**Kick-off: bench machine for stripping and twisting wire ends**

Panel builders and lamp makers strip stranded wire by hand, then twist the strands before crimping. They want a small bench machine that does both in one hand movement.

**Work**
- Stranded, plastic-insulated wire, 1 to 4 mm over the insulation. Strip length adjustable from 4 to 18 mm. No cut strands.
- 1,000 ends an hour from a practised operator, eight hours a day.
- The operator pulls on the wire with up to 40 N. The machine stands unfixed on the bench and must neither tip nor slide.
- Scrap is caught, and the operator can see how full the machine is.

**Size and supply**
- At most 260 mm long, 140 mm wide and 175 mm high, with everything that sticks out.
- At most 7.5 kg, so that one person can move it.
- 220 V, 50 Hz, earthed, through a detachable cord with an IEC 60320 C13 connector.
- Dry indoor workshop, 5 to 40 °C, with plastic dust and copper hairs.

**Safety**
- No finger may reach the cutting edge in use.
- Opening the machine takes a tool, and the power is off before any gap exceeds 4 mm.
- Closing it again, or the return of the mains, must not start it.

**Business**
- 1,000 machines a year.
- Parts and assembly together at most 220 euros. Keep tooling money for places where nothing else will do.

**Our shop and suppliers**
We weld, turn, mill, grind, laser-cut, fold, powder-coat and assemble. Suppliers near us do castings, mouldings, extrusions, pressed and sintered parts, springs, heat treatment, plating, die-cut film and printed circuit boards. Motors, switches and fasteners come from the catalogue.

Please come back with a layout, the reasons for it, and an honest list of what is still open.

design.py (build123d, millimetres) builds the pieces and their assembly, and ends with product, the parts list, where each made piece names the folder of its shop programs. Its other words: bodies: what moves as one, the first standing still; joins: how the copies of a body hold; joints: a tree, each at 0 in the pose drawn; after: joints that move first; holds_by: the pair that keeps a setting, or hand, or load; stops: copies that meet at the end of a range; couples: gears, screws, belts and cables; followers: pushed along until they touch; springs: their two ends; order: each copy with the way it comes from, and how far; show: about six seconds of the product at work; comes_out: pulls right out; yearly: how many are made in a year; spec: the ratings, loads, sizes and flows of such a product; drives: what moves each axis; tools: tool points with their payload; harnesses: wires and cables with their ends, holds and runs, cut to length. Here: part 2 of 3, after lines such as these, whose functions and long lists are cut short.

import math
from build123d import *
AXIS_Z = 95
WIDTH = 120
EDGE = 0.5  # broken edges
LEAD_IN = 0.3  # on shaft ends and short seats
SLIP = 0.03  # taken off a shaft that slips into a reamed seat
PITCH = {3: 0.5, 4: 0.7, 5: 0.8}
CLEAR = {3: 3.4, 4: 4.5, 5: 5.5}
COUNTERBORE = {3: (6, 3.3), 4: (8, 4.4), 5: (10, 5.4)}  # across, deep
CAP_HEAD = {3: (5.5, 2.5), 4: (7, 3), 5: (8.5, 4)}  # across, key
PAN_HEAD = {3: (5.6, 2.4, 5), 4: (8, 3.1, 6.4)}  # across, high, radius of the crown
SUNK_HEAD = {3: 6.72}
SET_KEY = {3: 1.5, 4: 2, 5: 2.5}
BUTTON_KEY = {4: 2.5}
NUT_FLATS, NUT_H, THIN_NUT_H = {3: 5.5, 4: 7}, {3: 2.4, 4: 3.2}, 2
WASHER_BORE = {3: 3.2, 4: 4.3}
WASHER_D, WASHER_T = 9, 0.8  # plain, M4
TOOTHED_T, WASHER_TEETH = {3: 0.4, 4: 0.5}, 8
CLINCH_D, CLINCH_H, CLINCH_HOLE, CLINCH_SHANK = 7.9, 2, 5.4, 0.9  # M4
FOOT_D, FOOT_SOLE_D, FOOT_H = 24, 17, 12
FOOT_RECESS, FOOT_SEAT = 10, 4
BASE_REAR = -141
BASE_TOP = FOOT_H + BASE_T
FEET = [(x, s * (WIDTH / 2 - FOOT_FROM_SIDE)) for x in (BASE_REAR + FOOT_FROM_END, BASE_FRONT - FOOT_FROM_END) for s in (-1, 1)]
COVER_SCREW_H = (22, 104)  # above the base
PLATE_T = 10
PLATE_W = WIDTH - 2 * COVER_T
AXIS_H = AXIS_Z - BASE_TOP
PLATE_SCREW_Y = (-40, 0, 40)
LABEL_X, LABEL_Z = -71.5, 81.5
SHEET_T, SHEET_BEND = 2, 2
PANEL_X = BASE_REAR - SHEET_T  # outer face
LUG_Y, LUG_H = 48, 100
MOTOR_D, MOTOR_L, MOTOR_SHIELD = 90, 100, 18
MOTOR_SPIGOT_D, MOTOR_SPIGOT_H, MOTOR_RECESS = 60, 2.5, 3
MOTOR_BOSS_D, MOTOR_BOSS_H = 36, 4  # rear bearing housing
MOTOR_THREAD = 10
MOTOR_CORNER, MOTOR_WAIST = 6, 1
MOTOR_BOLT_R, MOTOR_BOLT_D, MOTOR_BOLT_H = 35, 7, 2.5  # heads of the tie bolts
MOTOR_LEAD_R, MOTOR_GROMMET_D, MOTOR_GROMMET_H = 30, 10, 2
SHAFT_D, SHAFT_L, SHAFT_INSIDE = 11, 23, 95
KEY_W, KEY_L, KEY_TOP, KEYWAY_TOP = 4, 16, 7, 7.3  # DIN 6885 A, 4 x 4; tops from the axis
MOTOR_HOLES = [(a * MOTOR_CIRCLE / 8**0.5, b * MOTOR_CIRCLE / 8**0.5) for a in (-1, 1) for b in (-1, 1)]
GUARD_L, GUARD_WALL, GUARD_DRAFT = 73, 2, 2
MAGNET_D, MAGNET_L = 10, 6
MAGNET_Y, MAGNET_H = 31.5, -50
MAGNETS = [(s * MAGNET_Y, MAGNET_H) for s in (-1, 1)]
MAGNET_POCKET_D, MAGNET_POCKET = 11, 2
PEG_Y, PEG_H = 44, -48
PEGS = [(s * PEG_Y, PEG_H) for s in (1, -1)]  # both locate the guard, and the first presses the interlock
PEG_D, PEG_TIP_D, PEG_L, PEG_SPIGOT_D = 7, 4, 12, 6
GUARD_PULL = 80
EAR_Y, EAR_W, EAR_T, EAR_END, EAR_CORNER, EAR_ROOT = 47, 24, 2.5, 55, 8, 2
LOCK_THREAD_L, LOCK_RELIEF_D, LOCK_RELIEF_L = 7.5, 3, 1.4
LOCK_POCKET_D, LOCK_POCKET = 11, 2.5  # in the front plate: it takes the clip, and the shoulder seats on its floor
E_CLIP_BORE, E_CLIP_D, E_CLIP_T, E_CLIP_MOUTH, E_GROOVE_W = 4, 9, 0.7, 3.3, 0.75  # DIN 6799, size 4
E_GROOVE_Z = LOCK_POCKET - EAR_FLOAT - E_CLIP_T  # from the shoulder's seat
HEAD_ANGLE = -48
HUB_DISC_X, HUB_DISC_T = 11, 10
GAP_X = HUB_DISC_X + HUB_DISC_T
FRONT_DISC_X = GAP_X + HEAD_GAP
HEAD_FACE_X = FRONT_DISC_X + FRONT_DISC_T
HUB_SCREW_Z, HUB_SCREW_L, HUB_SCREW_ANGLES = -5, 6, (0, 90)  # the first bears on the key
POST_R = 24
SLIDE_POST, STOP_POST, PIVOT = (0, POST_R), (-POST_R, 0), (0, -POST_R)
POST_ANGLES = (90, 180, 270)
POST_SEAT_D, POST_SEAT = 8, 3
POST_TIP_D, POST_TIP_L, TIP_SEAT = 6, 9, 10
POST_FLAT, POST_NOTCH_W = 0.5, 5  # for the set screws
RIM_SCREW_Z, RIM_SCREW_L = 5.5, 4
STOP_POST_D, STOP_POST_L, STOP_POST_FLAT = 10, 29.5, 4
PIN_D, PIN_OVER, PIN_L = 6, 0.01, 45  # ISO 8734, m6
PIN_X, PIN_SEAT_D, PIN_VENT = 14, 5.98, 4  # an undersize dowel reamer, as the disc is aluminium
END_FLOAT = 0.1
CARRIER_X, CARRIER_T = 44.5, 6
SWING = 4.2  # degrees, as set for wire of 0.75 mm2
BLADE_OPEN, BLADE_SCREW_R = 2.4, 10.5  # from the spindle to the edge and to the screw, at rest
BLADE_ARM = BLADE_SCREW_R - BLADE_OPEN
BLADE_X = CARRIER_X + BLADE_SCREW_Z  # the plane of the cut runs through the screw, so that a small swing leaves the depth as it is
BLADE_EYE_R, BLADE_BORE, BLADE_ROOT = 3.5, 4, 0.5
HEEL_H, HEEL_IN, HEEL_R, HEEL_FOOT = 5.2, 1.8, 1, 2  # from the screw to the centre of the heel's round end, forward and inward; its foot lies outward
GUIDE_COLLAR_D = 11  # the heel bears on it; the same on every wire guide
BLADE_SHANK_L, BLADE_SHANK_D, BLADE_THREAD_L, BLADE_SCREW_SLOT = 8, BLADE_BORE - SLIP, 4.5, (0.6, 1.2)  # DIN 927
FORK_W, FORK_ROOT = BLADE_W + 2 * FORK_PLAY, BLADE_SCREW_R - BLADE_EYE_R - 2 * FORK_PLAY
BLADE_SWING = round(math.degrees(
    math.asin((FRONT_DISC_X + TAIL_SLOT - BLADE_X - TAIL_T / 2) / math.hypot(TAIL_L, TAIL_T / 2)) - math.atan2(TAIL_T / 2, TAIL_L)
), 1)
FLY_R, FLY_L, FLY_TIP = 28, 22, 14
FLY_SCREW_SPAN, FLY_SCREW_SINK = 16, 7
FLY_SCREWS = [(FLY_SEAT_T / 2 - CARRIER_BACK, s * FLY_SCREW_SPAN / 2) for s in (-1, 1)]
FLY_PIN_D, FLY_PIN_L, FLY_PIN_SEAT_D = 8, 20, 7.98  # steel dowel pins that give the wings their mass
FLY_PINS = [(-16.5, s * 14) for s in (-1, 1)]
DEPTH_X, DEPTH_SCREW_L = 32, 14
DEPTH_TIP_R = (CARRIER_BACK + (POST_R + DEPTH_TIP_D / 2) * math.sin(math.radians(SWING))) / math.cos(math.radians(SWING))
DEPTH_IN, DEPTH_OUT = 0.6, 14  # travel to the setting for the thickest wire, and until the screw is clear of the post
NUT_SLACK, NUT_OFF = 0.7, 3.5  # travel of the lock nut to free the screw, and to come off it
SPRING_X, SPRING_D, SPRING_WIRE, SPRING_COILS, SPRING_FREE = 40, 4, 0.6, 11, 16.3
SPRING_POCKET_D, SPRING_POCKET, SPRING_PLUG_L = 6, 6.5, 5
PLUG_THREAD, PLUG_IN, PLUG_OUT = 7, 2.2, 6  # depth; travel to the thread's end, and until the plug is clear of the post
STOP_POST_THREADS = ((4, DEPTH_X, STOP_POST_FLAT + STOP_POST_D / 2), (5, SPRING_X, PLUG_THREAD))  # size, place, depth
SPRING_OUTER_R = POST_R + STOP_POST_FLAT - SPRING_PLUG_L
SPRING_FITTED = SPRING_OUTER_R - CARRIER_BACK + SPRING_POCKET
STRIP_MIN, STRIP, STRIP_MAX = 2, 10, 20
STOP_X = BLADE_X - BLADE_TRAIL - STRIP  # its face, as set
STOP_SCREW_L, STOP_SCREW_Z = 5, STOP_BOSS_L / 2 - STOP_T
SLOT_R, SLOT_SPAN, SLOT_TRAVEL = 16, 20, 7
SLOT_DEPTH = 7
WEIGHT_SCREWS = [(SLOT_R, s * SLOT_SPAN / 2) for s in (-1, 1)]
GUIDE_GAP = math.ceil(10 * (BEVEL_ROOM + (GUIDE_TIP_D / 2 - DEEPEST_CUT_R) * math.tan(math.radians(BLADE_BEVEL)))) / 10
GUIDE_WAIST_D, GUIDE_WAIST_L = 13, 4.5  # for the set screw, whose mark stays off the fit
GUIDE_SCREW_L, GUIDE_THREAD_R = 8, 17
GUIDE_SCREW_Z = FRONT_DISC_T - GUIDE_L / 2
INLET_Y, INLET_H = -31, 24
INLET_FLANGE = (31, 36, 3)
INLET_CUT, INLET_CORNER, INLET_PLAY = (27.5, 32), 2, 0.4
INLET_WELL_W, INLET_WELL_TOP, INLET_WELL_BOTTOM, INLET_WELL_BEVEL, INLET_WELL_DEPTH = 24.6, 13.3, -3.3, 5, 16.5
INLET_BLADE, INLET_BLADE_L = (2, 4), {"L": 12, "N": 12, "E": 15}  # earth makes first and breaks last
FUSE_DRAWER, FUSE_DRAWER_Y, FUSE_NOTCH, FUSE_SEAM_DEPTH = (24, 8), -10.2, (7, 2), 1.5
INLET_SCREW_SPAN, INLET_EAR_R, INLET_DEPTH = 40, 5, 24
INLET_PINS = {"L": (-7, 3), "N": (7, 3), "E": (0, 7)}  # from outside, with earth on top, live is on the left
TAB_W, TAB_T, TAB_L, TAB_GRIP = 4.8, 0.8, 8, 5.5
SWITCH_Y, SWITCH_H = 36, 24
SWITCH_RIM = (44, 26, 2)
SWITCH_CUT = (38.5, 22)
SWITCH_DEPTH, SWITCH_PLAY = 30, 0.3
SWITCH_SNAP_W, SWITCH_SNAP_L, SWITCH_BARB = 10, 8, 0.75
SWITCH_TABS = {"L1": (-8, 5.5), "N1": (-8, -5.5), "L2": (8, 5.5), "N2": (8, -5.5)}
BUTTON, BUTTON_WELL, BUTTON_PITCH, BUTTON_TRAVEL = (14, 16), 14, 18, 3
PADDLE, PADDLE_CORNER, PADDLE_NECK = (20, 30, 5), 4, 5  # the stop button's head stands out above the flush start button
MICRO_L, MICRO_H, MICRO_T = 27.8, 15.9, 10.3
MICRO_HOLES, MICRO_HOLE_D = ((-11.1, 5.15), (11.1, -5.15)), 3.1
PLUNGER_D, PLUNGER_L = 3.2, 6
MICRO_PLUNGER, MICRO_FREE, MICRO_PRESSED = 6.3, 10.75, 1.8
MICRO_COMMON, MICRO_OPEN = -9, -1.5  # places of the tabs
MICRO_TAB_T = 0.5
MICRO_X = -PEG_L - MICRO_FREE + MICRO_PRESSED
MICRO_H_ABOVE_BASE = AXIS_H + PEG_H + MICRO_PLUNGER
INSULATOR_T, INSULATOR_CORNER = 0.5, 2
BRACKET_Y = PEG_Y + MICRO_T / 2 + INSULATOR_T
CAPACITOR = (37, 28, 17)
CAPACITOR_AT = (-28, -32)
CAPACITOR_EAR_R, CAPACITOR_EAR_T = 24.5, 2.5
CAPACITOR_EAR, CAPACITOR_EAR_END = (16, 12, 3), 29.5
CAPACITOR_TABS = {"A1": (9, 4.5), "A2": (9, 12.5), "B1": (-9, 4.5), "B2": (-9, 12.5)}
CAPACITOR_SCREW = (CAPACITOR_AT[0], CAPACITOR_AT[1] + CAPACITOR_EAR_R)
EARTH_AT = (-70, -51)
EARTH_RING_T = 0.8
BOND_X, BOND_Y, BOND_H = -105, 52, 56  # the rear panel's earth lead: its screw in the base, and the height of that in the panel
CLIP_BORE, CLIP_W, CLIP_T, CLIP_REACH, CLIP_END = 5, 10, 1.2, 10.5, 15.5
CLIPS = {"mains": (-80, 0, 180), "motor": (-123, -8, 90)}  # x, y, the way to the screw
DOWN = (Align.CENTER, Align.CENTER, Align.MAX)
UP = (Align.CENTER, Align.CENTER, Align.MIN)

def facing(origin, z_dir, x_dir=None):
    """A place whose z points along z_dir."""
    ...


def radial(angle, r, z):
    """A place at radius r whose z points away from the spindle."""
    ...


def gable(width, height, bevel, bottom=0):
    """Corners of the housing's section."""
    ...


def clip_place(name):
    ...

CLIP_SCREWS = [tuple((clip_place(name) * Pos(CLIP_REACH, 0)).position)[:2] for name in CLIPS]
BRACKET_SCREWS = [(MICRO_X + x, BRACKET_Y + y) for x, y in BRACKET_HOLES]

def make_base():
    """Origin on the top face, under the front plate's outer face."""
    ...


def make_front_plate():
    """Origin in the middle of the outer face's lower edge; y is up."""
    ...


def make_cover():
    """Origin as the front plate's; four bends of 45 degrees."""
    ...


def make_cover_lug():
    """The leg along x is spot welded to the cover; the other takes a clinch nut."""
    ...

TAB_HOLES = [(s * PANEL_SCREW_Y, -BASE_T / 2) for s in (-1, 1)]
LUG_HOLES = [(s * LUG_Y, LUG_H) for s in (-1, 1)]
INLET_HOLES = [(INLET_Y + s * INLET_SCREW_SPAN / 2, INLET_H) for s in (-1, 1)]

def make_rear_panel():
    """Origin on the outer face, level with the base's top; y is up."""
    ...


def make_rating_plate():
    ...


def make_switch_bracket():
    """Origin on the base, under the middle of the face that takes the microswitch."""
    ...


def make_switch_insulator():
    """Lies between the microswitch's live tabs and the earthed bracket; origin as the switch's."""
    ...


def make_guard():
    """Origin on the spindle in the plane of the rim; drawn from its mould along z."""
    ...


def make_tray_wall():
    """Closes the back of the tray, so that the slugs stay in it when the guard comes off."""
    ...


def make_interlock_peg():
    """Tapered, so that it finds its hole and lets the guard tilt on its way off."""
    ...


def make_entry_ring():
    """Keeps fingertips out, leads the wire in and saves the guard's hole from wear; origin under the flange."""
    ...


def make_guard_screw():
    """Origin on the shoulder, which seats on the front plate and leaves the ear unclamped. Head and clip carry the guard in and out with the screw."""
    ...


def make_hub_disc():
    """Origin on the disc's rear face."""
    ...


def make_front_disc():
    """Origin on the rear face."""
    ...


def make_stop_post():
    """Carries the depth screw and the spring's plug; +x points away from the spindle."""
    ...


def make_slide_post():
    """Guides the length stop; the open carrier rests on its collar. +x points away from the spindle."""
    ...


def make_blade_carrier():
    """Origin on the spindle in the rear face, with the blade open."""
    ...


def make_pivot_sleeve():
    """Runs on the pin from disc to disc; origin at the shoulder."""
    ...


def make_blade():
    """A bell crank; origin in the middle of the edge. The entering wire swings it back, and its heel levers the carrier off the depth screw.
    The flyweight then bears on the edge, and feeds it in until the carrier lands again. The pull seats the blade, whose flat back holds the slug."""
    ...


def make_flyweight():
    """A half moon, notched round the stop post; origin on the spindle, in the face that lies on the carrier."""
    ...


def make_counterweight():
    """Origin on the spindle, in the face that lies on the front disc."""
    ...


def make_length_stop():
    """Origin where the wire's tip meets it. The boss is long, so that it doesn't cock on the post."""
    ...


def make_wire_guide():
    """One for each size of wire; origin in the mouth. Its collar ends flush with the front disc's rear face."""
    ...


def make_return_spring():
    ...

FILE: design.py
# ---------------------------------------------------------------- bought units


def make_motor_case():
    """Origin in the mounting face; the leads leave the rear shield at -y."""
    with BuildPart() as case:
        Cylinder(MOTOR_D / 2, MOTOR_L, align=DOWN)
        fillet(case.edges().sort_by(Axis.Z)[0], MOTOR_CORNER)
        chamfer(case.edges().sort_by(Axis.Z)[-1], 1)
        with BuildSketch(Plane.XY.offset(-MOTOR_SHIELD)):  # the stator lies between two end shields
            Circle(MOTOR_D / 2)
            Circle(MOTOR_D / 2 - MOTOR_WAIST, mode=Mode.SUBTRACT)
        extrude(amount=2 * MOTOR_SHIELD - MOTOR_L, mode=Mode.SUBTRACT)
        Cylinder((MOTOR_SPIGOT_D - SLIP) / 2, MOTOR_SPIGOT_H, align=UP)
        with Locations((0, 0, -MOTOR_L)):
            Cylinder(MOTOR_BOSS_D / 2, MOTOR_BOSS_H, align=DOWN)
            with Locations((0, -MOTOR_LEAD_R)):
                Cylinder(MOTOR_GROMMET_D / 2, MOTOR_GROMMET_H, align=DOWN)
            with PolarLocations(MOTOR_BOLT_R, 4, 45):
                Cylinder(MOTOR_BOLT_D / 2, MOTOR_BOLT_H, align=DOWN)
        Hole(SHAFT_D / 2 + 0.02, SHAFT_INSIDE + END_FLOAT)
        with Locations(*MOTOR_HOLES):
            Hole(5 / 2, MOTOR_THREAD)
    return case.part


def make_motor_shaft():
    """With its key, as the motor is sold."""
    with BuildPart() as shaft:
        with Locations((0, 0, SHAFT_L)):
            Cylinder(SHAFT_D / 2 - 0.01, SHAFT_L + SHAFT_INSIDE, align=DOWN)
        chamfer(shaft.edges().sort_by(Axis.Z)[-1], EDGE)
        with BuildSketch(Plane.YZ):
            with Locations((0, SHAFT_L / 2)):
                SlotOverall(KEY_L, KEY_W - SLIP, rotation=90)
        extrude(amount=KEY_TOP)
    return shaft.part


def make_foot():
    with BuildPart() as foot:
        Cone(FOOT_SOLE_D / 2, FOOT_D / 2, FOOT_H, align=DOWN)
        fillet(foot.edges().sort_by(Axis.Z)[0], 1)
        with Locations(facing((0, 0, -FOOT_H), (0, 0, -1))):
            CounterBoreHole(WASHER_BORE[4] / 2, FOOT_RECESS / 2, FOOT_H - FOOT_SEAT)
    return foot.part


def make_mains_inlet():
    """Origin behind the flange; the cord plugs in from +z."""
    core, high, thick = INLET_FLANGE
    with BuildPart() as inlet:
        with BuildSketch():
            RectangleRounded(core, high, INLET_CORNER)
            SlotCenterToCenter(INLET_SCREW_SPAN, 2 * INLET_EAR_R)
        extrude(amount=thick)
        with BuildSketch():
            RectangleRounded(INLET_CUT[0] - INLET_PLAY, INLET_CUT[1] - INLET_PLAY, INLET_CORNER)
        extrude(amount=-INLET_DEPTH)
        with BuildSketch(Plane.XY.offset(thick)):  # IEC 60320 C14
            Polygon(*gable(INLET_WELL_W, INLET_WELL_TOP, INLET_WELL_BEVEL, INLET_WELL_BOTTOM), align=None)
        extrude(amount=-INLET_WELL_DEPTH, mode=Mode.SUBTRACT)
        for pole, pin in INLET_PINS.items():
            with Locations((*pin, thick - INLET_WELL_DEPTH)):
                Box(*INLET_BLADE, INLET_BLADE_L[pole], align=UP)
        with Locations(*[(*pin, -INLET_DEPTH) for pin in INLET_PINS.values()]):
            Box(TAB_T, TAB_W, TAB_L, align=DOWN)
        with Locations((0, 0, thick)), GridLocations(INLET_SCREW_SPAN, 0, 2, 1):
            CounterSinkHole(CLEAR[3] / 2, SUNK_HEAD[3] / 2, counter_sink_angle=90)
        with BuildSketch(Plane.XY.offset(thick)):  # the fuse drawer and its notch
            with Locations((0, FUSE_DRAWER_Y)):
                Rectangle(*FUSE_DRAWER)
                Rectangle(FUSE_DRAWER[0] - 2 * EDGE, FUSE_DRAWER[1] - 2 * EDGE, mode=Mode.SUBTRACT)
                with Locations((0, FUSE_DRAWER[1] / 2)):
                    Rectangle(*FUSE_NOTCH, align=(Align.CENTER, Align.MAX))
        extrude(amount=-FUSE_SEAM_DEPTH, mode=Mode.SUBTRACT)
    return inlet.part


def make_switch_housing():
    """Origin behind the rim."""
    length, width = (size - SWITCH_PLAY for size in SWITCH_CUT)
    with BuildPart() as housing:
        Box(*SWITCH_RIM, align=UP)
        fillet(housing.edges().filter_by(Axis.Z), 1)
        chamfer(housing.edges().group_by(Axis.Z)[-1], EDGE)
        Box(length, width, SWITCH_DEPTH, align=DOWN)
        with BuildSketch(Plane.XZ):  # snaps behind the panel
            Polygon((length / 2, -SHEET_T), (length / 2, -SWITCH_SNAP_L), (length / 2 + SWITCH_BARB, -SHEET_T - END_FLOAT), align=None)
            mirror(about=Plane.YZ)
        extrude(amount=SWITCH_SNAP_W / 2, both=True)
        with Locations((0, 0, SWITCH_RIM[2])), GridLocations(BUTTON_PITCH, 0, 2, 1):
            Box(BUTTON[0] + SWITCH_PLAY, BUTTON[1] + SWITCH_PLAY, BUTTON_WELL, align=DOWN, mode=Mode.SUBTRACT)
        with Locations(*[(*tab, -SWITCH_DEPTH) for tab in SWITCH_TABS.values()]):
            Box(TAB_T, TAB_W, TAB_L, align=DOWN)
    return housing.part


def make_start_button():
    """Origin in its face, which is flush with the switch's rim."""
    with BuildPart() as button:
        Box(*BUTTON, BUTTON_WELL - BUTTON_TRAVEL, align=DOWN)
        fillet(button.edges().filter_by(Axis.Z), 1)
        chamfer(button.edges().group_by(Axis.Z)[-1], EDGE)
    return button.part


def make_stop_button():
    """With a raised paddle; origin level with the switch's rim."""
    with BuildPart() as button:
        with BuildSketch(Plane.XY.offset(PADDLE_NECK)):
            RectangleRounded(*BUTTON, 1)
        extrude(amount=BUTTON_TRAVEL - BUTTON_WELL - PADDLE_NECK)
        with BuildSketch(Plane.XY.offset(PADDLE_NECK)):
            RectangleRounded(*PADDLE[:2], PADDLE_CORNER)
        extrude(amount=PADDLE[2])
        fillet(button.edges().group_by(Axis.Z)[-1], PADDLE_CORNER / 2)
    return button.part


def make_interlock_switch():
    """V3 microswitch; origin in the middle of the side toward the bracket."""
    mid = MICRO_T / 2
    with BuildPart() as body:
        Box(MICRO_L, MICRO_H, MICRO_T, align=UP)
        fillet(body.edges().filter_by(Axis.Z), 1)
        with Locations(*MICRO_HOLES):
            Hole(MICRO_HOLE_D / 2)
        with Locations((MICRO_PLUNGER, MICRO_H / 2, mid)):
            Cylinder(PLUNGER_D / 2 + END_FLOAT, 2 * PLUNGER_L, rotation=(90, 0, 0), mode=Mode.SUBTRACT)
        with Locations((MICRO_COMMON, -(MICRO_H + TAB_L) / 2, mid)):
            Box(MICRO_TAB_T, TAB_L, TAB_W)
        with Locations(((MICRO_L + TAB_L) / 2, MICRO_OPEN, mid)):
            Box(TAB_L, MICRO_TAB_T, TAB_W)
    return body.part


def make_interlock_plunger():
    with BuildPart() as plunger:
        Cylinder(PLUNGER_D / 2, PLUNGER_L, align=DOWN)
        fillet(plunger.edges().sort_by(Axis.Z)[-1], 1)
    return plunger.part


def make_capacitor():
    """Origin in the middle of its broad back; two tabs for each pole, at +y."""
    with BuildPart() as case:
        Box(*CAPACITOR, align=UP)
        fillet(case.edges().filter_by(Axis.Y), 1)
        with BuildSketch():
            with Locations((CAPACITOR_EAR_END, 0)):
                RectangleRounded(*CAPACITOR_EAR, align=(Align.MAX, Align.CENTER))
        extrude(amount=CAPACITOR_EAR_T)
        with Locations((CAPACITOR_EAR_R, 0)):
            Hole(WASHER_BORE[4] / 2)
        with Locations(*[(x, (CAPACITOR[1] + TAB_L) / 2, z) for x, z in CAPACITOR_TABS.values()]):
            Box(TAB_W, TAB_L, TAB_T)
    return case.part


def make_cable_clip():
    """Nylon P-clip, closed; the wires run along y above the origin."""
    r = CLIP_BORE / 2 + CLIP_T
    with BuildPart() as clip:
        with BuildSketch(Plane.XZ):
            Rectangle(CLIP_END, 2 * CLIP_T, align=(Align.MIN, Align.MIN))
            with Locations((0, r)):
                Circle(r)
                Circle(CLIP_BORE / 2, mode=Mode.SUBTRACT)
        extrude(amount=CLIP_W / 2, both=True)
        fillet(clip.edges().filter_by(Axis.Z).group_by(Axis.X)[-1], 4)
        with Locations((CLIP_REACH, 0)):
            Hole(CLEAR[4] / 2)
    return clip.part


# ---------------------------------------------------------------- standard parts


def make_dowel_pin(d, length):
    """ISO 8734."""
    r, lead = (d + PIN_OVER) / 2, d / 5
    with BuildPart() as pin:
        with BuildSketch(Plane.XZ):
            Polygon((0, 0), (r - LEAD_IN, 0), (r, lead), (r, length - lead), (r - LEAD_IN, length), (0, length), align=None)
        revolve(axis=Axis.Z)
    return pin.part


def make_magnet():
    with BuildPart() as magnet:
        Cylinder(MAGNET_D / 2, MAGNET_L, align=UP)
        chamfer(magnet.edges().filter_by(GeomType.CIRCLE), 0.2)
    return magnet.part


def shank(d, length):
    with BuildPart(mode=Mode.PRIVATE) as part:
        Cylinder(d / 2, length, align=DOWN)
        chamfer(part.edges().sort_by(Axis.Z)[0], 0.12 * d)
    return part.part


def hex_socket(key, top, depth):
    with BuildPart(mode=Mode.PRIVATE) as socket:
        with BuildSketch(Plane.XY.offset(top)):
            RegularPolygon(key / 2, 6, major_radius=False)
        extrude(amount=-depth)
    return socket.part


def make_cap_screw(d, length):
    """ISO 4762."""
    across, key = CAP_HEAD[d]
    with BuildPart() as screw:
        Cylinder(across / 2, d, align=UP)
        chamfer(screw.edges().sort_by(Axis.Z)[-1], d / 10)
        add(shank(d, length))
        add(hex_socket(key, d, 0.55 * d), mode=Mode.SUBTRACT)
    return screw.part


def make_pan_screw(d, length):
    """ISO 7045, with a cross recess."""
    across, high, crown = PAN_HEAD[d]
    rim = high - crown + math.sqrt(crown**2 - across**2 / 4)
    with BuildPart() as screw:
        with BuildSketch(Plane.XZ) as head:
            with BuildLine():
                Polyline((0, high), (0, 0), (across / 2, 0), (across / 2, rim))
                RadiusArc((0, high), (across / 2, rim), crown)
            make_face()
            fillet(head.vertices().sort_by_distance((across / 2, rim, 0))[0], d / 3)
        revolve(axis=Axis.Z)
        add(shank(d, length))
        for plane in (Plane.XZ, Plane.YZ):
            with BuildSketch(plane):
                Polygon((-0.6 * d, high), (-d / 5, high / 4), (d / 5, high / 4), (0.6 * d, high), align=None)
            extrude(amount=d / 10, both=True, mode=Mode.SUBTRACT)
    return screw.part


def make_button_screw(d, length):
    """ISO 7380."""
    with BuildPart() as screw:
        Cylinder(0.95 * d, 0.55 * d, align=UP)
        fillet(screw.edges().sort_by(Axis.Z)[-1], 0.46 * d)
        add(shank(d, length))
        add(hex_socket(BUTTON_KEY[d], 0.55 * d, d / 3), mode=Mode.SUBTRACT)
    return screw.part


def make_countersunk_screw(d, length):
    """ISO 10642; origin on top of the head."""
    with BuildPart() as screw:
        Cone(d / 2, SUNK_HEAD[d] / 2, (SUNK_HEAD[d] - d) / 2, align=DOWN)
        add(shank(d, length))
        add(hex_socket(2, 0, 0.4 * d), mode=Mode.SUBTRACT)
    return screw.part


def make_set_screw(d, length):
    """ISO 4026."""
    with BuildPart() as screw:
        add(shank(d, length))
        add(hex_socket(SET_KEY[d], 0, 0.39 * length), mode=Mode.SUBTRACT)
    return screw.part


def make_blade_screw():
    """DIN 927: headless, with a shoulder that is tightened against the fork's tapped cheek; origin in the slotted end."""
    with BuildPart() as screw:
        Cylinder(BLADE_SHANK_D / 2, BLADE_SHANK_L, align=DOWN)
        thread = shank(3, BLADE_THREAD_L)
        with Locations((0, 0, -BLADE_SHANK_L)):
            add(thread)
        Box(BLADE_BORE, *BLADE_SCREW_SLOT, align=DOWN, mode=Mode.SUBTRACT)
    return screw.part


def make_e_clip():
    """DIN 6799; it opens toward -x."""
    with BuildPart() as clip:
        with BuildSketch():
            Circle(E_CLIP_D / 2)
            Circle(E_CLIP_BORE / 2, mode=Mode.SUBTRACT)
            Rectangle(E_CLIP_D, E_CLIP_MOUTH, align=(Align.MAX, Align.CENTER), mode=Mode.SUBTRACT)
        extrude(amount=E_CLIP_T)
    return clip.part


def make_nut(d, high):
    """ISO 4032 or ISO 4035."""
    with BuildPart() as nut:
        with BuildSketch():
            RegularPolygon(NUT_FLATS[d] / 2, 6, major_radius=False)
            Circle(d / 2, mode=Mode.SUBTRACT)
        extrude(amount=high)
    return nut.part


def make_clinch_nut():
    """M4; origin under the body."""
    with BuildPart() as nut:
        Cylinder(CLINCH_D / 2, CLINCH_H, align=UP)
        Cylinder(CLINCH_HOLE / 2, CLINCH_SHANK, align=DOWN)
        Hole(4 / 2)
    return nut.part


def make_washer(bore, across, thick):
    with BuildPart() as washer:
        Cylinder(across / 2, thick, align=UP)
        Hole(bore / 2)
    return washer.part


def make_toothed_washer(d):
    """DIN 6797 A, pressed flat."""
    with BuildPart() as washer:
        Cylinder(d, TOOTHED_T[d], align=UP)
        Hole(WASHER_BORE[d] / 2)
        with PolarLocations(d, WASHER_TEETH):
            Box(d / 2, 0.3 * d, TOOTHED_T[d], align=UP, mode=Mode.SUBTRACT)
    return washer.part


# ---------------------------------------------------------------- places


def upright(x, z):
    """A place on the middle plane whose z points along the spindle and whose y points up."""
    return facing((x, 0, z), (1, 0, 0), (0, 1, 0))


PLATE = upright(0, BASE_TOP)
PANEL = upright(PANEL_X, BASE_TOP)
GUARD = upright(0, AXIS_Z)
MOTOR = upright(-PLATE_T, AXIS_Z)
HEAD = GUARD * Rot(0, 0, HEAD_ANGLE)
INLET = facing((PANEL_X, INLET_Y, BASE_TOP + INLET_H), (-1, 0, 0), (0, -1, 0))
SWITCH = facing((PANEL_X, SWITCH_Y, BASE_TOP + SWITCH_H), (-1, 0, 0), (0, 0, 1))
MICRO = facing((MICRO_X, BRACKET_Y - INSULATOR_T, BASE_TOP + MICRO_H_ABOVE_BASE), (0, -1, 0), (0, 0, -1))
RUN_CAPACITOR = Pos(*CAPACITOR_AT, BASE_TOP) * Rot(0, 0, 90)
PANEL_STUD = PANEL * Pos(BOND_Y, BOND_H, SHEET_T)
BASE_BOND, PANEL_BOND = Pos(BOND_X, BOND_Y, BASE_TOP), PANEL_STUD * Pos(0, 0, TOOTHED_T[4] + NUT_H[4])  # under the ring terminals
FLIP = Rot(180, 0, 0)
EARTH_LEVELS = (BASE_TOP, BASE_TOP + EARTH_RING_T + TOOTHED_T[4] + NUT_H[4])  # the supply's ring terminal, then the motor's

if __name__ == "__main__":
    foot, lug, clip, magnet = make_foot(), make_cover_lug(), make_cable_clip(), make_magnet()
    peg, fly_pin = make_interlock_peg(), make_dowel_pin(FLY_PIN_D, FLY_PIN_L)
    pan_m4x8, pan_m4x12, pan_m3x16 = make_pan_screw(4, 8), make_pan_screw(4, 12), make_pan_screw(3, 16)
    cap_m5x12, cap_m4x16, cap_m4x8 = make_cap_screw(5, 12), make_cap_screw(4, 16), make_cap_screw(4, 8)
    cap_m3x20, cap_m3x12, sunk_m3x10 = make_cap_screw(3, 20), make_cap_screw(3, 12), make_countersunk_screw(3, 10)
    hub_screw, rim_screw = make_set_screw(5, HUB_SCREW_L), make_set_screw(4, RIM_SCREW_L)
    button_m4x8, washer_m4 = make_button_screw(4, 8), make_washer(WASHER_BORE[4], WASHER_D, WASHER_T)
    nut_m3, nut_m4, clinch_nut = make_nut(3, NUT_H[3]), make_nut(4, NUT_H[4]), make_clinch_nut()
    toothed_m3, toothed_m4 = make_toothed_washer(3), make_toothed_washer(4)

    assembly = Compound(children=[
        Pos(0, 0, BASE_TOP) * make_base(),  # Base-1
        *[Pos(*at, FOOT_H) * foot for at in FEET],  # Foot
        *[Pos(*at, FOOT_H - FOOT_SEAT) * FLIP * pan_m4x12 for at in FEET],  # Foot screw
        PLATE * make_front_plate(),  # Front plate-1
        *[Pos(-PLATE_T / 2, y, FOOT_H + COUNTERBORE[5][1]) * FLIP * cap_m5x12 for y in PLATE_SCREW_Y],  # Plate screw
        PLATE * make_cover(),  # Cover-1
        *[facing((BASE_REAR, s * PLATE_W / 2, BASE_TOP + LUG_H), (0, 0, -s), (1, 0, 0)) * lug for s in (-1, 1)],  # Cover lug
        *[PANEL * Pos(*at, 2 * SHEET_T) * clinch_nut for at in LUG_HOLES],  # Lug nut
        *[facing((-PLATE_T / 2, s * WIDTH / 2, BASE_TOP + h), (0, s, 0)) * pan_m4x8 for s in (-1, 1) for h in COVER_SCREW_H],  # Cover screw
        facing((LABEL_X, -WIDTH / 2, LABEL_Z), (0, -1, 0), (1, 0, 0)) * make_rating_plate(),  # Rating plate-1
        PANEL * make_rear_panel(),  # Rear panel-1
        *[PANEL * Pos(*at) * FLIP * toothed_m4 for at in TAB_HOLES + LUG_HOLES],  # Panel washer
        *[PANEL * Pos(*at, -TOOTHED_T[4]) * FLIP * pan_m4x8 for at in TAB_HOLES + LUG_HOLES],  # Panel screw

        MOTOR * make_motor_case(),  # Motor case-1
        HEAD * Pos(0, 0, -PLATE_T) * make_motor_shaft(),  # Motor shaft-1
        *[GUARD * Pos(*at, -COUNTERBORE[5][1]) * cap_m5x12 for at in MOTOR_HOLES],  # Motor screw

        HEAD * Pos(0, 0, HUB_DISC_X) * make_hub_disc(),  # Hub disc-1
        *[HEAD * radial(angle, r + HUB_SCREW_L, HUB_DISC_X + HUB_SCREW_Z) * hub_screw for angle, r in zip(HUB_SCREW_ANGLES, (KEY_TOP, SHAFT_D / 2))],  # Hub set screw
        HEAD * Pos(*SLIDE_POST, GAP_X) * Rot(0, 0, POST_ANGLES[0]) * make_slide_post(),  # Slide post-1
        HEAD * Pos(*STOP_POST, GAP_X) * Rot(0, 0, POST_ANGLES[1]) * make_stop_post(),  # Stop post-1
        *[HEAD * Pos(*at, HUB_DISC_X + COUNTERBORE[4][1]) * FLIP * cap_m4x8 for at in (SLIDE_POST, STOP_POST)],  # Post screw
        HEAD * Pos(*PIVOT, PIN_X) * make_dowel_pin(PIN_D, PIN_L),  # Pivot pin-1
        HEAD * Pos(0, 0, FRONT_DISC_X) * make_front_disc(),  # Front disc-1
        *[HEAD * radial(angle, POST_R + POST_TIP_D / 2 - flat + RIM_SCREW_L, FRONT_DISC_X + RIM_SCREW_Z) * rim_screw for angle, flat in zip(POST_ANGLES, (POST_FLAT, POST_FLAT, 0))],  # Rim set screw
        HEAD * Pos(0, 0, HEAD_FACE_X) * make_wire_guide(),  # Wire guide-1
        HEAD * radial(0, GUIDE_WAIST_D / 2 + GUIDE_SCREW_L, FRONT_DISC_X + GUIDE_SCREW_Z) * make_set_screw(4, GUIDE_SCREW_L),  # Guide set screw-1
        HEAD * Pos(0, 0, CARRIER_X) * make_blade_carrier(),  # Blade carrier-1
        HEAD * Pos(*PIVOT, CARRIER_X) * make_pivot_sleeve(),  # Pivot sleeve-1
        HEAD * Pos(BLADE_OPEN, 0, BLADE_X) * make_blade(),  # Blade-1
        HEAD * facing((BLADE_SCREW_R, BLADE_SHANK_L - FORK_W / 2, BLADE_X), (0, 1, 0)) * make_blade_screw(),  # Blade screw-1
        HEAD * Pos(0, 0, CARRIER_X) * make_flyweight(),  # Flyweight-1
        *[HEAD * Pos(*at, CARRIER_X - FLY_L + FLY_SCREW_SINK) * FLIP * cap_m3x20 for at in FLY_SCREWS],  # Flyweight screw
        *[HEAD * Pos(*at, CARRIER_X - FLY_L) * fly_pin for at in FLY_PINS],  # Flyweight pin
        HEAD * radial(180, SPRING_OUTER_R - SPRING_FITTED, SPRING_X) * make_return_spring(),  # Return spring-1
        HEAD * radial(180, POST_R + STOP_POST_FLAT, SPRING_X) * make_set_screw(5, SPRING_PLUG_L),  # Plug screw-1
        HEAD * radial(180, DEPTH_TIP_R + DEPTH_SCREW_L, DEPTH_X) * make_set_screw(4, DEPTH_SCREW_L),  # Depth screw-1
        HEAD * radial(180, POST_R + STOP_POST_FLAT, DEPTH_X) * make_nut(4, THIN_NUT_H),  # Lock nut-1
        HEAD * Pos(0, 0, STOP_X) * make_length_stop(),  # Length stop-1
        HEAD * Pos(*SLIDE_POST) * radial(0, POST_SEAT_D / 2 - POST_FLAT + STOP_SCREW_L, STOP_X + STOP_SCREW_Z) * make_set_screw(3, STOP_SCREW_L),  # Stop set screw-1
        HEAD * Pos(0, 0, FRONT_DISC_X) * make_counterweight(),  # Counterweight-1
        *[HEAD * Pos(*at, HEAD_FACE_X - SLOT_DEPTH) * cap_m3x12 for at in WEIGHT_SCREWS],  # Counterweight screw

        GUARD * make_guard(),  # Guard-1
        GUARD * make_tray_wall(),  # Tray wall-1
        GUARD * Pos(0, 0, GUARD_L) * make_entry_ring(),  # Entry ring-1
        *[GUARD * Pos(*at, -MAGNET_POCKET) * magnet for at in MAGNETS],  # Magnet
        *[GUARD * Pos(*at) * peg for at in PEGS],  # Interlock peg
        GUARD * Pos(EAR_Y, 0, -LOCK_POCKET) * make_guard_screw(),  # Guard screw-1
        GUARD * Pos(EAR_Y, 0, E_GROOVE_Z - LOCK_POCKET) * make_e_clip(),  # Guard screw clip-1

        INLET * make_mains_inlet(),  # Mains inlet-1

        *[PANEL * Pos(*at, -INLET_FLANGE[2]) * FLIP * sunk_m3x10 for at in INLET_HOLES],  # Inlet screw
        *[PANEL * Pos(*at, SHEET_T) * toothed_m3 for at in INLET_HOLES],  # Inlet washer
        *[PANEL * Pos(*at, SHEET_T + TOOTHED_T[3]) * nut_m3 for at in INLET_HOLES],  # Inlet nut
        SWITCH * make_switch_housing(),  # Switch housing-1
        SWITCH * Pos(-BUTTON_PITCH / 2, 0, SWITCH_RIM[2]) * make_start_button(),  # Start button-1
        SWITCH * Pos(BUTTON_PITCH / 2, 0, SWITCH_RIM[2]) * make_stop_button(),  # Stop button-1
        Pos(MICRO_X, BRACKET_Y, BASE_TOP) * make_switch_bracket(),  # Switch bracket-1
        *[Pos(*at, BASE_TOP + SHEET_T) * washer_m4 for at in BRACKET_SCREWS],  # Bracket washer
        *[Pos(*at, BASE_TOP + SHEET_T + WASHER_T) * button_m4x8 for at in BRACKET_SCREWS],  # Bracket screw
        MICRO * make_switch_insulator(),  # Switch insulator-1
        MICRO * make_interlock_switch(),  # Interlock switch-1
        MICRO * facing((MICRO_PLUNGER, MICRO_FREE - MICRO_PRESSED, MICRO_T / 2), (0, 1, 0)) * make_interlock_plunger(),  # Interlock plunger-1
        *[MICRO * Pos(*at, MICRO_T) * pan_m3x16 for at in MICRO_HOLES],  # Interlock screw
        *[MICRO * Pos(*at, -INSULATOR_T - SHEET_T) * FLIP * toothed_m3 for at in MICRO_HOLES],  # Interlock washer
        *[MICRO * Pos(*at, -INSULATOR_T - SHEET_T - TOOTHED_T[3]) * FLIP * nut_m3 for at in MICRO_HOLES],  # Interlock nut
        RUN_CAPACITOR * make_capacitor(),  # Capacitor-1
        Pos(*CAPACITOR_SCREW, BASE_TOP + CAPACITOR_EAR_T) * washer_m4,  # Capacitor washer-1
        Pos(*CAPACITOR_SCREW, BASE_TOP + CAPACITOR_EAR_T + WASHER_T) * button_m4x8,  # Capacitor screw-1
        *[clip_place(name) * clip for name in CLIPS],  # Cable clip
        *[Pos(*at, BASE_TOP + 2 * CLIP_T) * washer_m4 for at in CLIP_SCREWS],  # Clip washer
        *[Pos(*at, BASE_TOP + 2 * CLIP_T + WASHER_T) * button_m4x8 for at in CLIP_SCREWS],  # Clip screw
        Pos(*EARTH_AT, FOOT_H + COUNTERBORE[4][1]) * FLIP * cap_m4x16,  # Earth stud-1
        *[Pos(*EARTH_AT, z + EARTH_RING_T) * toothed_m4 for z in EARTH_LEVELS],  # Earth washer
        *[Pos(*EARTH_AT, z + EARTH_RING_T + TOOTHED_T[4]) * nut_m4 for z in EARTH_LEVELS],  # Earth nut
        PANEL_STUD * Pos(0, 0, -SHEET_T) * FLIP * pan_m4x12,  # Panel earth stud-1
        PANEL_STUD * toothed_m4,  # Stud washer-1
        PANEL_STUD * Pos(0, 0, TOOTHED_T[4]) * nut_m4,  # Stud nut-1
        *[place * Pos(0, 0, EARTH_RING_T) * toothed_m4 for place in (BASE_BOND, PANEL_BOND)],  # Bond washer
        BASE_BOND * Pos(0, 0, EARTH_RING_T + TOOTHED_T[4]) * pan_m4x8,  # Bond screw-1
        PANEL_BOND * Pos(0, 0, EARTH_RING_T + TOOTHED_T[4]) * nut_m4,  # Bond nut-1
    ])


# ---------------------------------------------------------------- product


def point(place, x=0, y=0, z=0):
    return [round(v, 3) for v in (place * Pos(x, y, z)).position]


def way(place, x, y, z):
    return [round(v, 6) for v in (place * Pos(x, y, z)).position - place.position]


def turn(d, travel):
    """The degrees that move a screw or nut of that size so far."""
    return round(360 * travel / PITCH[d])


def cutting(r):
    """Carrier and blade at speed, with the heel on the guide's collar and the edge at r from the spindle."""
    inward = BLADE_ARM - HEEL_IN
    swing = math.acos((GUIDE_COLLAR_D / 2 + HEEL_R - r) / math.hypot(inward, HEEL_H)) - math.atan2(HEEL_H, inward)
    closed = math.asin((BLADE_SCREW_R - BLADE_ARM * math.cos(swing) - r) / POST_R)
    return {"blade": round(math.degrees(closed), 1), "blade swing": round(math.degrees(swing), 1)}


def copies(name, count):
    return [f"{name}-{n}" for n in range(1, count + 1)]


def put(names, come_from=None, travel=None):
    step = {"put": [names] if isinstance(names, str) else names}
    return step | {"from": come_from, "travel": travel} if come_from else step


def tabs(copy, out, row, pins, by="spade 4.8"):
    """A harness end on push-on tabs, whose width lies along row."""
    middle = [round(sum(values) / len(pins), 3) for values in zip(*pins.values())]
    return {"on": copy, "by": by, "at": middle, "out": out, "row": row, "pins": pins}


def inlet_tabs(*names):
    return tabs("Mains inlet-1", FRONT, ABOVE, {n: point(INLET, *INLET_PINS[n], -INLET_DEPTH - TAB_GRIP) for n in names})


def switch_tabs(*names):
    return tabs("Switch housing-1", FRONT, FAR, {n: point(SWITCH, *SWITCH_TABS[n], -SWITCH_DEPTH - TAB_GRIP) for n in names})


def capacitor_tabs(*names):
    return tabs("Capacitor-1", REAR, FAR, {n: point(RUN_CAPACITOR, CAPACITOR_TABS[n][0], CAPACITOR[1] / 2 + TAB_GRIP, CAPACITOR_TABS[n][1]) for n in names})


def earth_ring(level, out):
    return {"on": "Earth stud-1", "by": "ring M4", "at": [*EARTH_AT, EARTH_LEVELS[level]], "out": out, "row": ABOVE}


def clip_hold(name):
    place = clip_place(name)
    return {"by": f"Cable clip-{list(CLIPS).index(name) + 1}", "at": point(place, z=CLIP_BORE / 2 + CLIP_T), "along": way(place, 0, -1, 0)}


def made(name, material, finish, **more):
    return {name: {"folder": name.lower().replace(" ", "_"), "material": material, "finish": finish, **more}}


def toothed(d):
    return {"bought": f"toothed lock washer M{d}, DIN 6797 A", "material": "zinc steel", "finish": "zinc steel", "grams": {3: 0.045, 4: 0.1}[d]}


FRONT, REAR, NEAR, FAR, ABOVE, BELOW = [1, 0, 0], [-1, 0, 0], [0, -1, 0], [0, 1, 0], [0, 0, 1], [0, 0, -1]
WEIGHT_SIDE, STOP_POST_SIDE = way(HEAD, 1, 0, 0), way(HEAD, -1, 0, 0)
SLIDE_POST_SIDE, PIVOT_SIDE = way(HEAD, 0, 1, 0), way(HEAD, 0, -1, 0)
PAINT = "#c2cfcb paint"
MOTOR_RPM, AMPS = 1350, 0.35
RATED_TORQUE, PEAK_TORQUE = 0.28, 0.45  # N m
MOTOR_UNIT = "capacitor-run induction motor 220 V 50 Hz 40 W, 1350 rpm, body 90, face IEC 63 B14, keyed shaft 11 x 23, with one-shot thermal link in the winding"
SWITCH_UNIT = "two-pole mains switch with no-volt release 250 V 6 A, coil 220 V, flush start and raised stop push buttons, snap-in 38.5 x 22"
MICRO_UNIT = "interlock microswitch 250 V 10 A, size V3, normally open, pin plunger"
GUARD_OFF = {"guard screw": -turn(4, GUARD_PULL)}
CUT_R = 0.7  # the flyweight feeds the edge so near the spindle before the wire is pulled

product = {
    "name": "Wire stripping and twisting machine",
    "yearly": 1000,
    "pieces": {
        **made("Base", "mild steel S235", PAINT),
        **made("Front plate", "mild steel S235", PAINT, threads=[
            {"male": False, "d": 4, "pitch": PITCH[4], "from": [EAR_Y, AXIS_H, -LOCK_POCKET], "to": [EAR_Y, AXIS_H, -PLATE_T]},
        ]),
        **made("Cover", "steel DC01", PAINT),
        **made("Cover lug", "steel DC01", PAINT),
        **made("Rear panel", "steel DC01", PAINT),
        **made("Rating plate", "aluminium 5052-H32", "black paint"),
        **made("Switch bracket", "steel DC01", "zinc steel"),
        **made("Switch insulator", "polyester film", "white plastic"),
        **made("Guard", "PC", "clear"),
        **made("Tray wall", "PC", "clear"),
        **made("Interlock peg", "PC", "clear"),
        **made("Entry ring", "stainless steel 304", "stainless steel"),
        **made("Guard screw", "stainless steel 303", "stainless steel", threads=[
            {"male": True, "d": 4, "pitch": PITCH[4], "from": [0, 0, -LOCK_RELIEF_L], "to": [0, 0, -LOCK_THREAD_L]},
        ]),
        **made("Hub disc", "aluminium 6061-T6", "aluminium"),
        **made("Front disc", "aluminium 6061-T6", "aluminium"),
        **made("Slide post", "stainless steel 303", "stainless steel"),
        **made("Stop post", "stainless steel 303", "stainless steel", threads=[
            {"male": False, "d": d, "pitch": PITCH[d], "from": [STOP_POST_FLAT, 0, x - GAP_X], "to": [STOP_POST_FLAT - depth, 0, x - GAP_X]}
            for d, x, depth in STOP_POST_THREADS
        ]),
        **made("Blade carrier", "steel C45", "blackened steel"),
        **made("Pivot sleeve", "phosphor bronze", "tinned"),
        **made("Blade", "tungsten carbide", "ground steel"),  # the finish is bare ground carbide, which is hard as sintered
        **made("Flyweight", "aluminium 6061-T6", "polished aluminium"),
        **made("Counterweight", "free-cutting steel 11SMnPb30", "nickel"),
        **made("Length stop", "steel C45", "nickel"),
        **made("Wire guide", "tool steel O1", "ground steel"),
        **made("Return spring", "spring steel", "spring steel"),
        "Motor case": {
            "bought": MOTOR_UNIT, "material": "aluminium", "finish": "grey paint", "grams": 2225,
            "threads": [{"male": False, "d": 5, "pitch": PITCH[5], "from": [*at, 0], "to": [*at, -MOTOR_THREAD]} for at in MOTOR_HOLES],
        },
        "Motor shaft": {"bought": MOTOR_UNIT, "material": "steel", "finish": "ground steel", "grams": 75},
        "Capacitor": {"bought": "motor run capacitor 2.5 uF 450 V, 37 x 28 x 17, four tabs 4.8", "material": "pbt", "finish": "black plastic", "grams": 24},
        "Mains inlet": {"bought": "IEC appliance inlet C14, 10 A, with fuse T1A, screwed, 4.8 mm tabs", "material": "pa6", "finish": "black plastic", "grams": 18},
        "Switch housing": {"bought": SWITCH_UNIT, "material": "pa66", "finish": "black plastic", "grams": 36},
        "Start button": {"bought": SWITCH_UNIT, "material": "pa66", "finish": "green plastic", "grams": 2},
        "Stop button": {"bought": SWITCH_UNIT, "material": "pa66", "finish": "red plastic", "grams": 2},
        "Interlock switch": {"bought": MICRO_UNIT, "material": "pbt", "finish": "black plastic", "grams": 6.1},
        "Interlock plunger": {"bought": MICRO_UNIT, "material": "pbt", "finish": "red plastic", "grams": 0.1},
        "Foot": {"bought": "rubber foot 24 x 12, screw hole M4, with moulded-in washer", "material": "rubber", "finish": "black rubber", "grams": 5.5},
        "Cable clip": {"bought": "nylon cable clip for a bundle of 5, M4", "material": "pa6", "finish": "black plastic", "grams": 0.6},
        "Pivot pin": {"bought": "hardened dowel pin 6 m6 x 45, steel, ISO 8734", "material": "hardened steel, 60 HRC", "finish": "ground steel", "grams": 10},
        "Flyweight pin": {"bought": "hardened dowel pin 8 m6 x 20, steel, ISO 8734", "material": "hardened steel, 60 HRC", "finish": "ground steel", "grams": 7.89},
        "Magnet": {"bought": "MAGNET 10x6"},
        "Foot screw": {"bought": "ISO7045 M4x12"},
        "Plate screw": {"bought": "ISO4762 M5x12"},
        "Cover screw": {"bought": "ISO7045 M4x8", "finish": "nickel"},
        "Guard screw clip": {"bought": "DIN6799 4"},
        "Panel screw": {"bought": "ISO7045 M4x8", "finish": "nickel"},
        "Panel washer": toothed(4),
        "Lug nut": {"bought": "CLINCH M4", "finish": PAINT},  # unplated; it is coated with the cover
        "Motor screw": {"bought": "ISO4762 M5x12", "finish": "nickel"},
        "Hub set screw": {"bought": "ISO4026 M5x6", "finish": "blackened steel"},
        "Post screw": {"bought": "ISO4762 M4x8", "finish": "blackened steel"},
        "Rim set screw": {"bought": "ISO4026 M4x4", "finish": "blackened steel"},
        "Guide set screw": {"bought": "ISO4026 M4x8", "finish": "blackened steel"},
        "Blade screw": {
            "bought": "slotted headless shoulder screw M3, shoulder 4 x 8, 45H, DIN 927", "material": "hardened steel, 45 HRC", "finish": "blackened steel", "grams": 1,
            "threads": [{"male": True, "d": 3, "pitch": PITCH[3], "from": [0, 0, -BLADE_SHANK_L], "to": [0, 0, -BLADE_SHANK_L - BLADE_THREAD_L]}],
        },
        "Flyweight screw": {"bought": "ISO4762 M3x20", "finish": "blackened steel"},
        "Plug screw": {"bought": "ISO4026 M5x5", "finish": "blackened steel"},  # with a nylon patch, DIN 267-28, that keeps its setting
        "Depth screw": {"bought": "ISO4026 M4x14", "finish": "blackened steel"},
        "Lock nut": {"bought": "ISO4035 M4"},
        "Stop set screw": {"bought": "ISO4026 M3x5", "finish": "blackened steel"},
        "Counterweight screw": {"bought": "ISO4762 M3x12", "finish": "blackened steel"},
        "Inlet screw": {"bought": "ISO10642 M3x10"},
        "Inlet washer": toothed(3),
        "Inlet nut": {"bought": "ISO4032 M3"},
        "Bracket screw": {"bought": "ISO7380 M4x8"},
        "Bracket washer": {"bought": "ISO7089 M4"},
        "Interlock screw": {"bought": "ISO7045 M3x16"},
        "Interlock washer": toothed(3),
        "Interlock nut": {"bought": "ISO4032 M3"},
        "Capacitor screw": {"bought": "ISO7380 M4x8"},
        "Capacitor washer": {"bought": "ISO7089 M4"},
        "Clip screw": {"bought": "ISO7380 M4x8"},
        "Clip washer": {"bought": "ISO7089 M4"},
        "Earth stud": {"bought": "ISO4762 M4x16", "finish": "zinc steel"},
        "Earth washer": toothed(4),
        "Earth nut": {"bought": "ISO4032 M4"},
        "Panel earth stud": {"bought": "ISO7045 M4x12"},
        "Stud washer": toothed(4),
        "Stud nut": {"bought": "ISO4032 M4"},
        "Bond screw": {"bought": "ISO7045 M4x8"},
        "Bond washer": toothed(4),
        "Bond nut": {"bought": "ISO4032 M4"},
    },
    "bodies": {
        "frame": ["Base-1"],
        "head": [
            "Motor shaft-1", "Hub disc-1", *copies("Hub set screw", 2), "Slide post-1", "Stop post-1", *copies("Post screw", 2), "Pivot pin-1",
            "Front disc-1", *copies("Rim set screw", 3), "Wire guide-1", "Guide set screw-1", "Return spring-1",
        ],
        "carrier": ["Blade carrier-1", "Pivot sleeve-1", "Blade screw-1", "Flyweight-1", *copies("Flyweight screw", 2), *copies("Flyweight pin", 2)],
        "blade": ["Blade-1"],
        "depth screw": ["Depth screw-1"],
        "lock nut": ["Lock nut-1"],
        "plug": ["Plug screw-1"],
        "length stop": ["Length stop-1", "Stop set screw-1"],
        "counterweight": ["Counterweight-1", *copies("Counterweight screw", 2)],
        "guard": ["Guard-1", "Tray wall-1", "Entry ring-1", *copies("Magnet", 2), *copies("Interlock peg", 2)],
        "guard screw": ["Guard screw-1", "Guard screw clip-1"],
        "plunger": ["Interlock plunger-1"],
        "start button": ["Start button-1"],
        "stop button": ["Stop button-1"],
    },
    "joins": [
        *[[lug_copy, "Cover-1", "weld"] for lug_copy in copies("Cover lug", 2)],  # spot welds
        *[[f"Lug nut-{n}", f"Cover lug-{n}", "press"] for n in (1, 2)],  # clinched: the sheet flows into the nut's undercut
        ["Rating plate-1", "Cover-1", "glue"],
        ["Pivot pin-1", "Hub disc-1", "press"],
        ["Pivot sleeve-1", "Blade carrier-1", "press"],
        *[[pin_copy, "Flyweight-1", "press"] for pin_copy in copies("Flyweight pin", 2)],
        ["Tray wall-1", "Guard-1", "glue"],  # the guard's glue is a clear light-curing acrylic for polycarbonate
        ["Entry ring-1", "Guard-1", "glue"],
        *[[peg_copy, "Tray wall-1", "glue"] for peg_copy in copies("Interlock peg", 2)],
        *[[magnet_copy, "Tray wall-1", "glue"] for magnet_copy in copies("Magnet", 2)],  # in a jig that copies the front plate's pockets
        ["Switch housing-1", "Rear panel-1", "snap"],
    ],
    "joints": [
        {"name": "spindle", "type": "hinge", "on": "frame", "moves": "head", "at": point(HEAD), "axis": REAR},
        # At speed the flyweight shuts the carrier with 2 to 11 N, as the plug sets the spring. The range is as set: the depth screw moves its end from 2.8 to 5.1 degrees
        {"name": "blade", "type": "hinge", "on": "head", "moves": "carrier", "at": point(HEAD, *PIVOT, CARRIER_X), "axis": FRONT, "range": [0, SWING]},
        # The wire swings the blade aside on its way in; the flyweight drives it back into the cut, by the heel on the guide's collar.
        {"name": "blade swing", "type": "hinge", "on": "carrier", "moves": "blade", "at": point(HEAD, BLADE_SCREW_R, 0, BLADE_X), "axis": PIVOT_SIDE,
         "range": [0, BLADE_SWING], "holds_by": "load"},
        {"name": "cut depth", "type": "screw", "on": "head", "moves": "depth screw", "at": point(HEAD, *STOP_POST, DEPTH_X), "axis": WEIGHT_SIDE,
         "pitch": PITCH[4], "range": [-turn(4, DEPTH_OUT), turn(4, DEPTH_IN)], "comes_out": True, "holds_by": ["Lock nut-1", "Stop post-1"],
         "after": GUARD_OFF | {"depth lock": -turn(4, NUT_SLACK)}},
        {"name": "depth lock", "type": "screw", "on": "depth screw", "moves": "lock nut", "at": point(HEAD, *STOP_POST, DEPTH_X), "axis": WEIGHT_SIDE,
         "pitch": PITCH[4], "range": [-turn(4, NUT_OFF), 0], "comes_out": True, "after": GUARD_OFF},
        # The plug sets the spring's preload, and so the force at the edge: out for thick wire, in for thin.
        {"name": "blade force", "type": "screw", "on": "head", "moves": "plug", "at": point(HEAD, *STOP_POST, SPRING_X), "axis": WEIGHT_SIDE,
         "pitch": PITCH[5], "range": [-turn(5, PLUG_OUT), turn(5, PLUG_IN)], "comes_out": True, "after": GUARD_OFF},
        # The length stop and the counterweight slide only once their screws are slackened
        {"name": "strip length", "type": "slide", "on": "head", "moves": "length stop", "at": point(HEAD, *SLIDE_POST, STOP_X), "axis": REAR,
         "range": [STRIP_MIN - STRIP, STRIP_MAX - STRIP], "holds_by": ["Stop set screw-1", "Slide post-1"], "after": GUARD_OFF},
        {"name": "balance", "type": "slide", "on": "head", "moves": "counterweight", "at": point(HEAD, SLOT_R, 0, FRONT_DISC_X), "axis": WEIGHT_SIDE,
         "range": [-SLOT_TRAVEL / 2, SLOT_TRAVEL / 2], "holds_by": ["Counterweight screw-1", "Front disc-1"], "after": GUARD_OFF},
        # The screw carries the guard with it. Once off its thread it is drawn away with the guard, and no longer turned
        {"name": "guard", "type": "slide", "on": "frame", "moves": "guard", "at": point(GUARD, 0, MAGNET_H), "axis": FRONT, "range": [0, GUARD_PULL],
         "comes_out": True, "holds_by": ["Magnet-1", "Front plate-1"]},
        {"name": "guard screw", "type": "hinge", "on": "guard", "moves": "guard screw", "at": point(GUARD, EAR_Y), "axis": REAR, "range": [-turn(4, GUARD_PULL), 0]},
        {"name": "interlock", "type": "slide", "on": "frame", "moves": "plunger", "at": point(GUARD, PEG_Y, PEG_H, -PEG_L), "axis": FRONT, "range": [0, MICRO_PRESSED]},
        # Both buttons return by the switch's own springs.
        {"name": "power", "type": "slide", "on": "frame", "moves": "start button", "at": point(SWITCH, -BUTTON_PITCH / 2), "axis": FRONT, "range": [0, BUTTON_TRAVEL]},
        {"name": "stop", "type": "slide", "on": "frame", "moves": "stop button", "at": point(SWITCH, BUTTON_PITCH / 2), "axis": FRONT, "range": [0, BUTTON_TRAVEL]},
    ],
    "stops": [
        {"joint": "blade", "at": 0, "between": ["Blade carrier-1", "Slide post-1"]},
        {"joint": "blade", "at": SWING, "between": ["Flyweight-1", "Depth screw-1"]},
        {"joint": "blade swing", "at": 0, "between": ["Blade-1", "Blade carrier-1"]},
        {"joint": "blade swing", "at": BLADE_SWING, "between": ["Blade-1", "Front disc-1"]},
        {"joint": "depth lock", "at": 0, "between": ["Lock nut-1", "Stop post-1"]},
        {"joint": "blade force", "at": turn(5, PLUG_IN), "between": ["Plug screw-1", "Stop post-1"]},
        {"joint": "strip length", "at": STRIP_MIN - STRIP, "between": ["Length stop-1", "Slide post-1"]},
        {"joint": "strip length", "at": STRIP_MAX - STRIP, "between": ["Length stop-1", "Hub disc-1"]},
        *[{"joint": "balance", "at": s * SLOT_TRAVEL / 2, "between": ["Counterweight screw-1", "Front disc-1"]} for s in (-1, 1)],
        {"joint": "guard", "at": 0, "between": ["Guard screw-1", "Front plate-1"]},
        {"joint": "guard", "at": 0, "between": ["Guard-1", "Front plate-1"]},
    ],
    "couples": [{"follows": "guard", "drive": "guard screw", "ratio": -PITCH[4] / 360, "between": ["Front plate-1", "Guard screw-1"]}],
    "followers": [{"joint": "interlock", "between": ["Interlock plunger-1", "Interlock peg-1"], "toward": 1}],
    "springs": [{
        "copy": "Return spring-1",
        "from": ["plug", point(HEAD, -SPRING_OUTER_R, 0, SPRING_X)],
        "to": ["carrier", point(HEAD, SPRING_FITTED - SPRING_OUTER_R, 0, SPRING_X)],
    }],
    # The head runs on for some seconds without a brake. The guard's screw opens the interlock in its first three turns, and frees the guard after ten.
    # Until it is screwed home again, it holds the guard and its peg off the interlock.
    "drives": [{"joint": "spindle", "by": ["Motor case-1", "Motor shaft-1"], "rated": RATED_TORQUE, "peak": PEAK_TORQUE, "speed": MOTOR_RPM * 6, "brake": False}],
    "tools": [{"on": "Wire guide-1", "at": point(HEAD, 0, 0, BLADE_X + GUIDE_GAP), "payload_kg": 0.1}],  # a length of wire
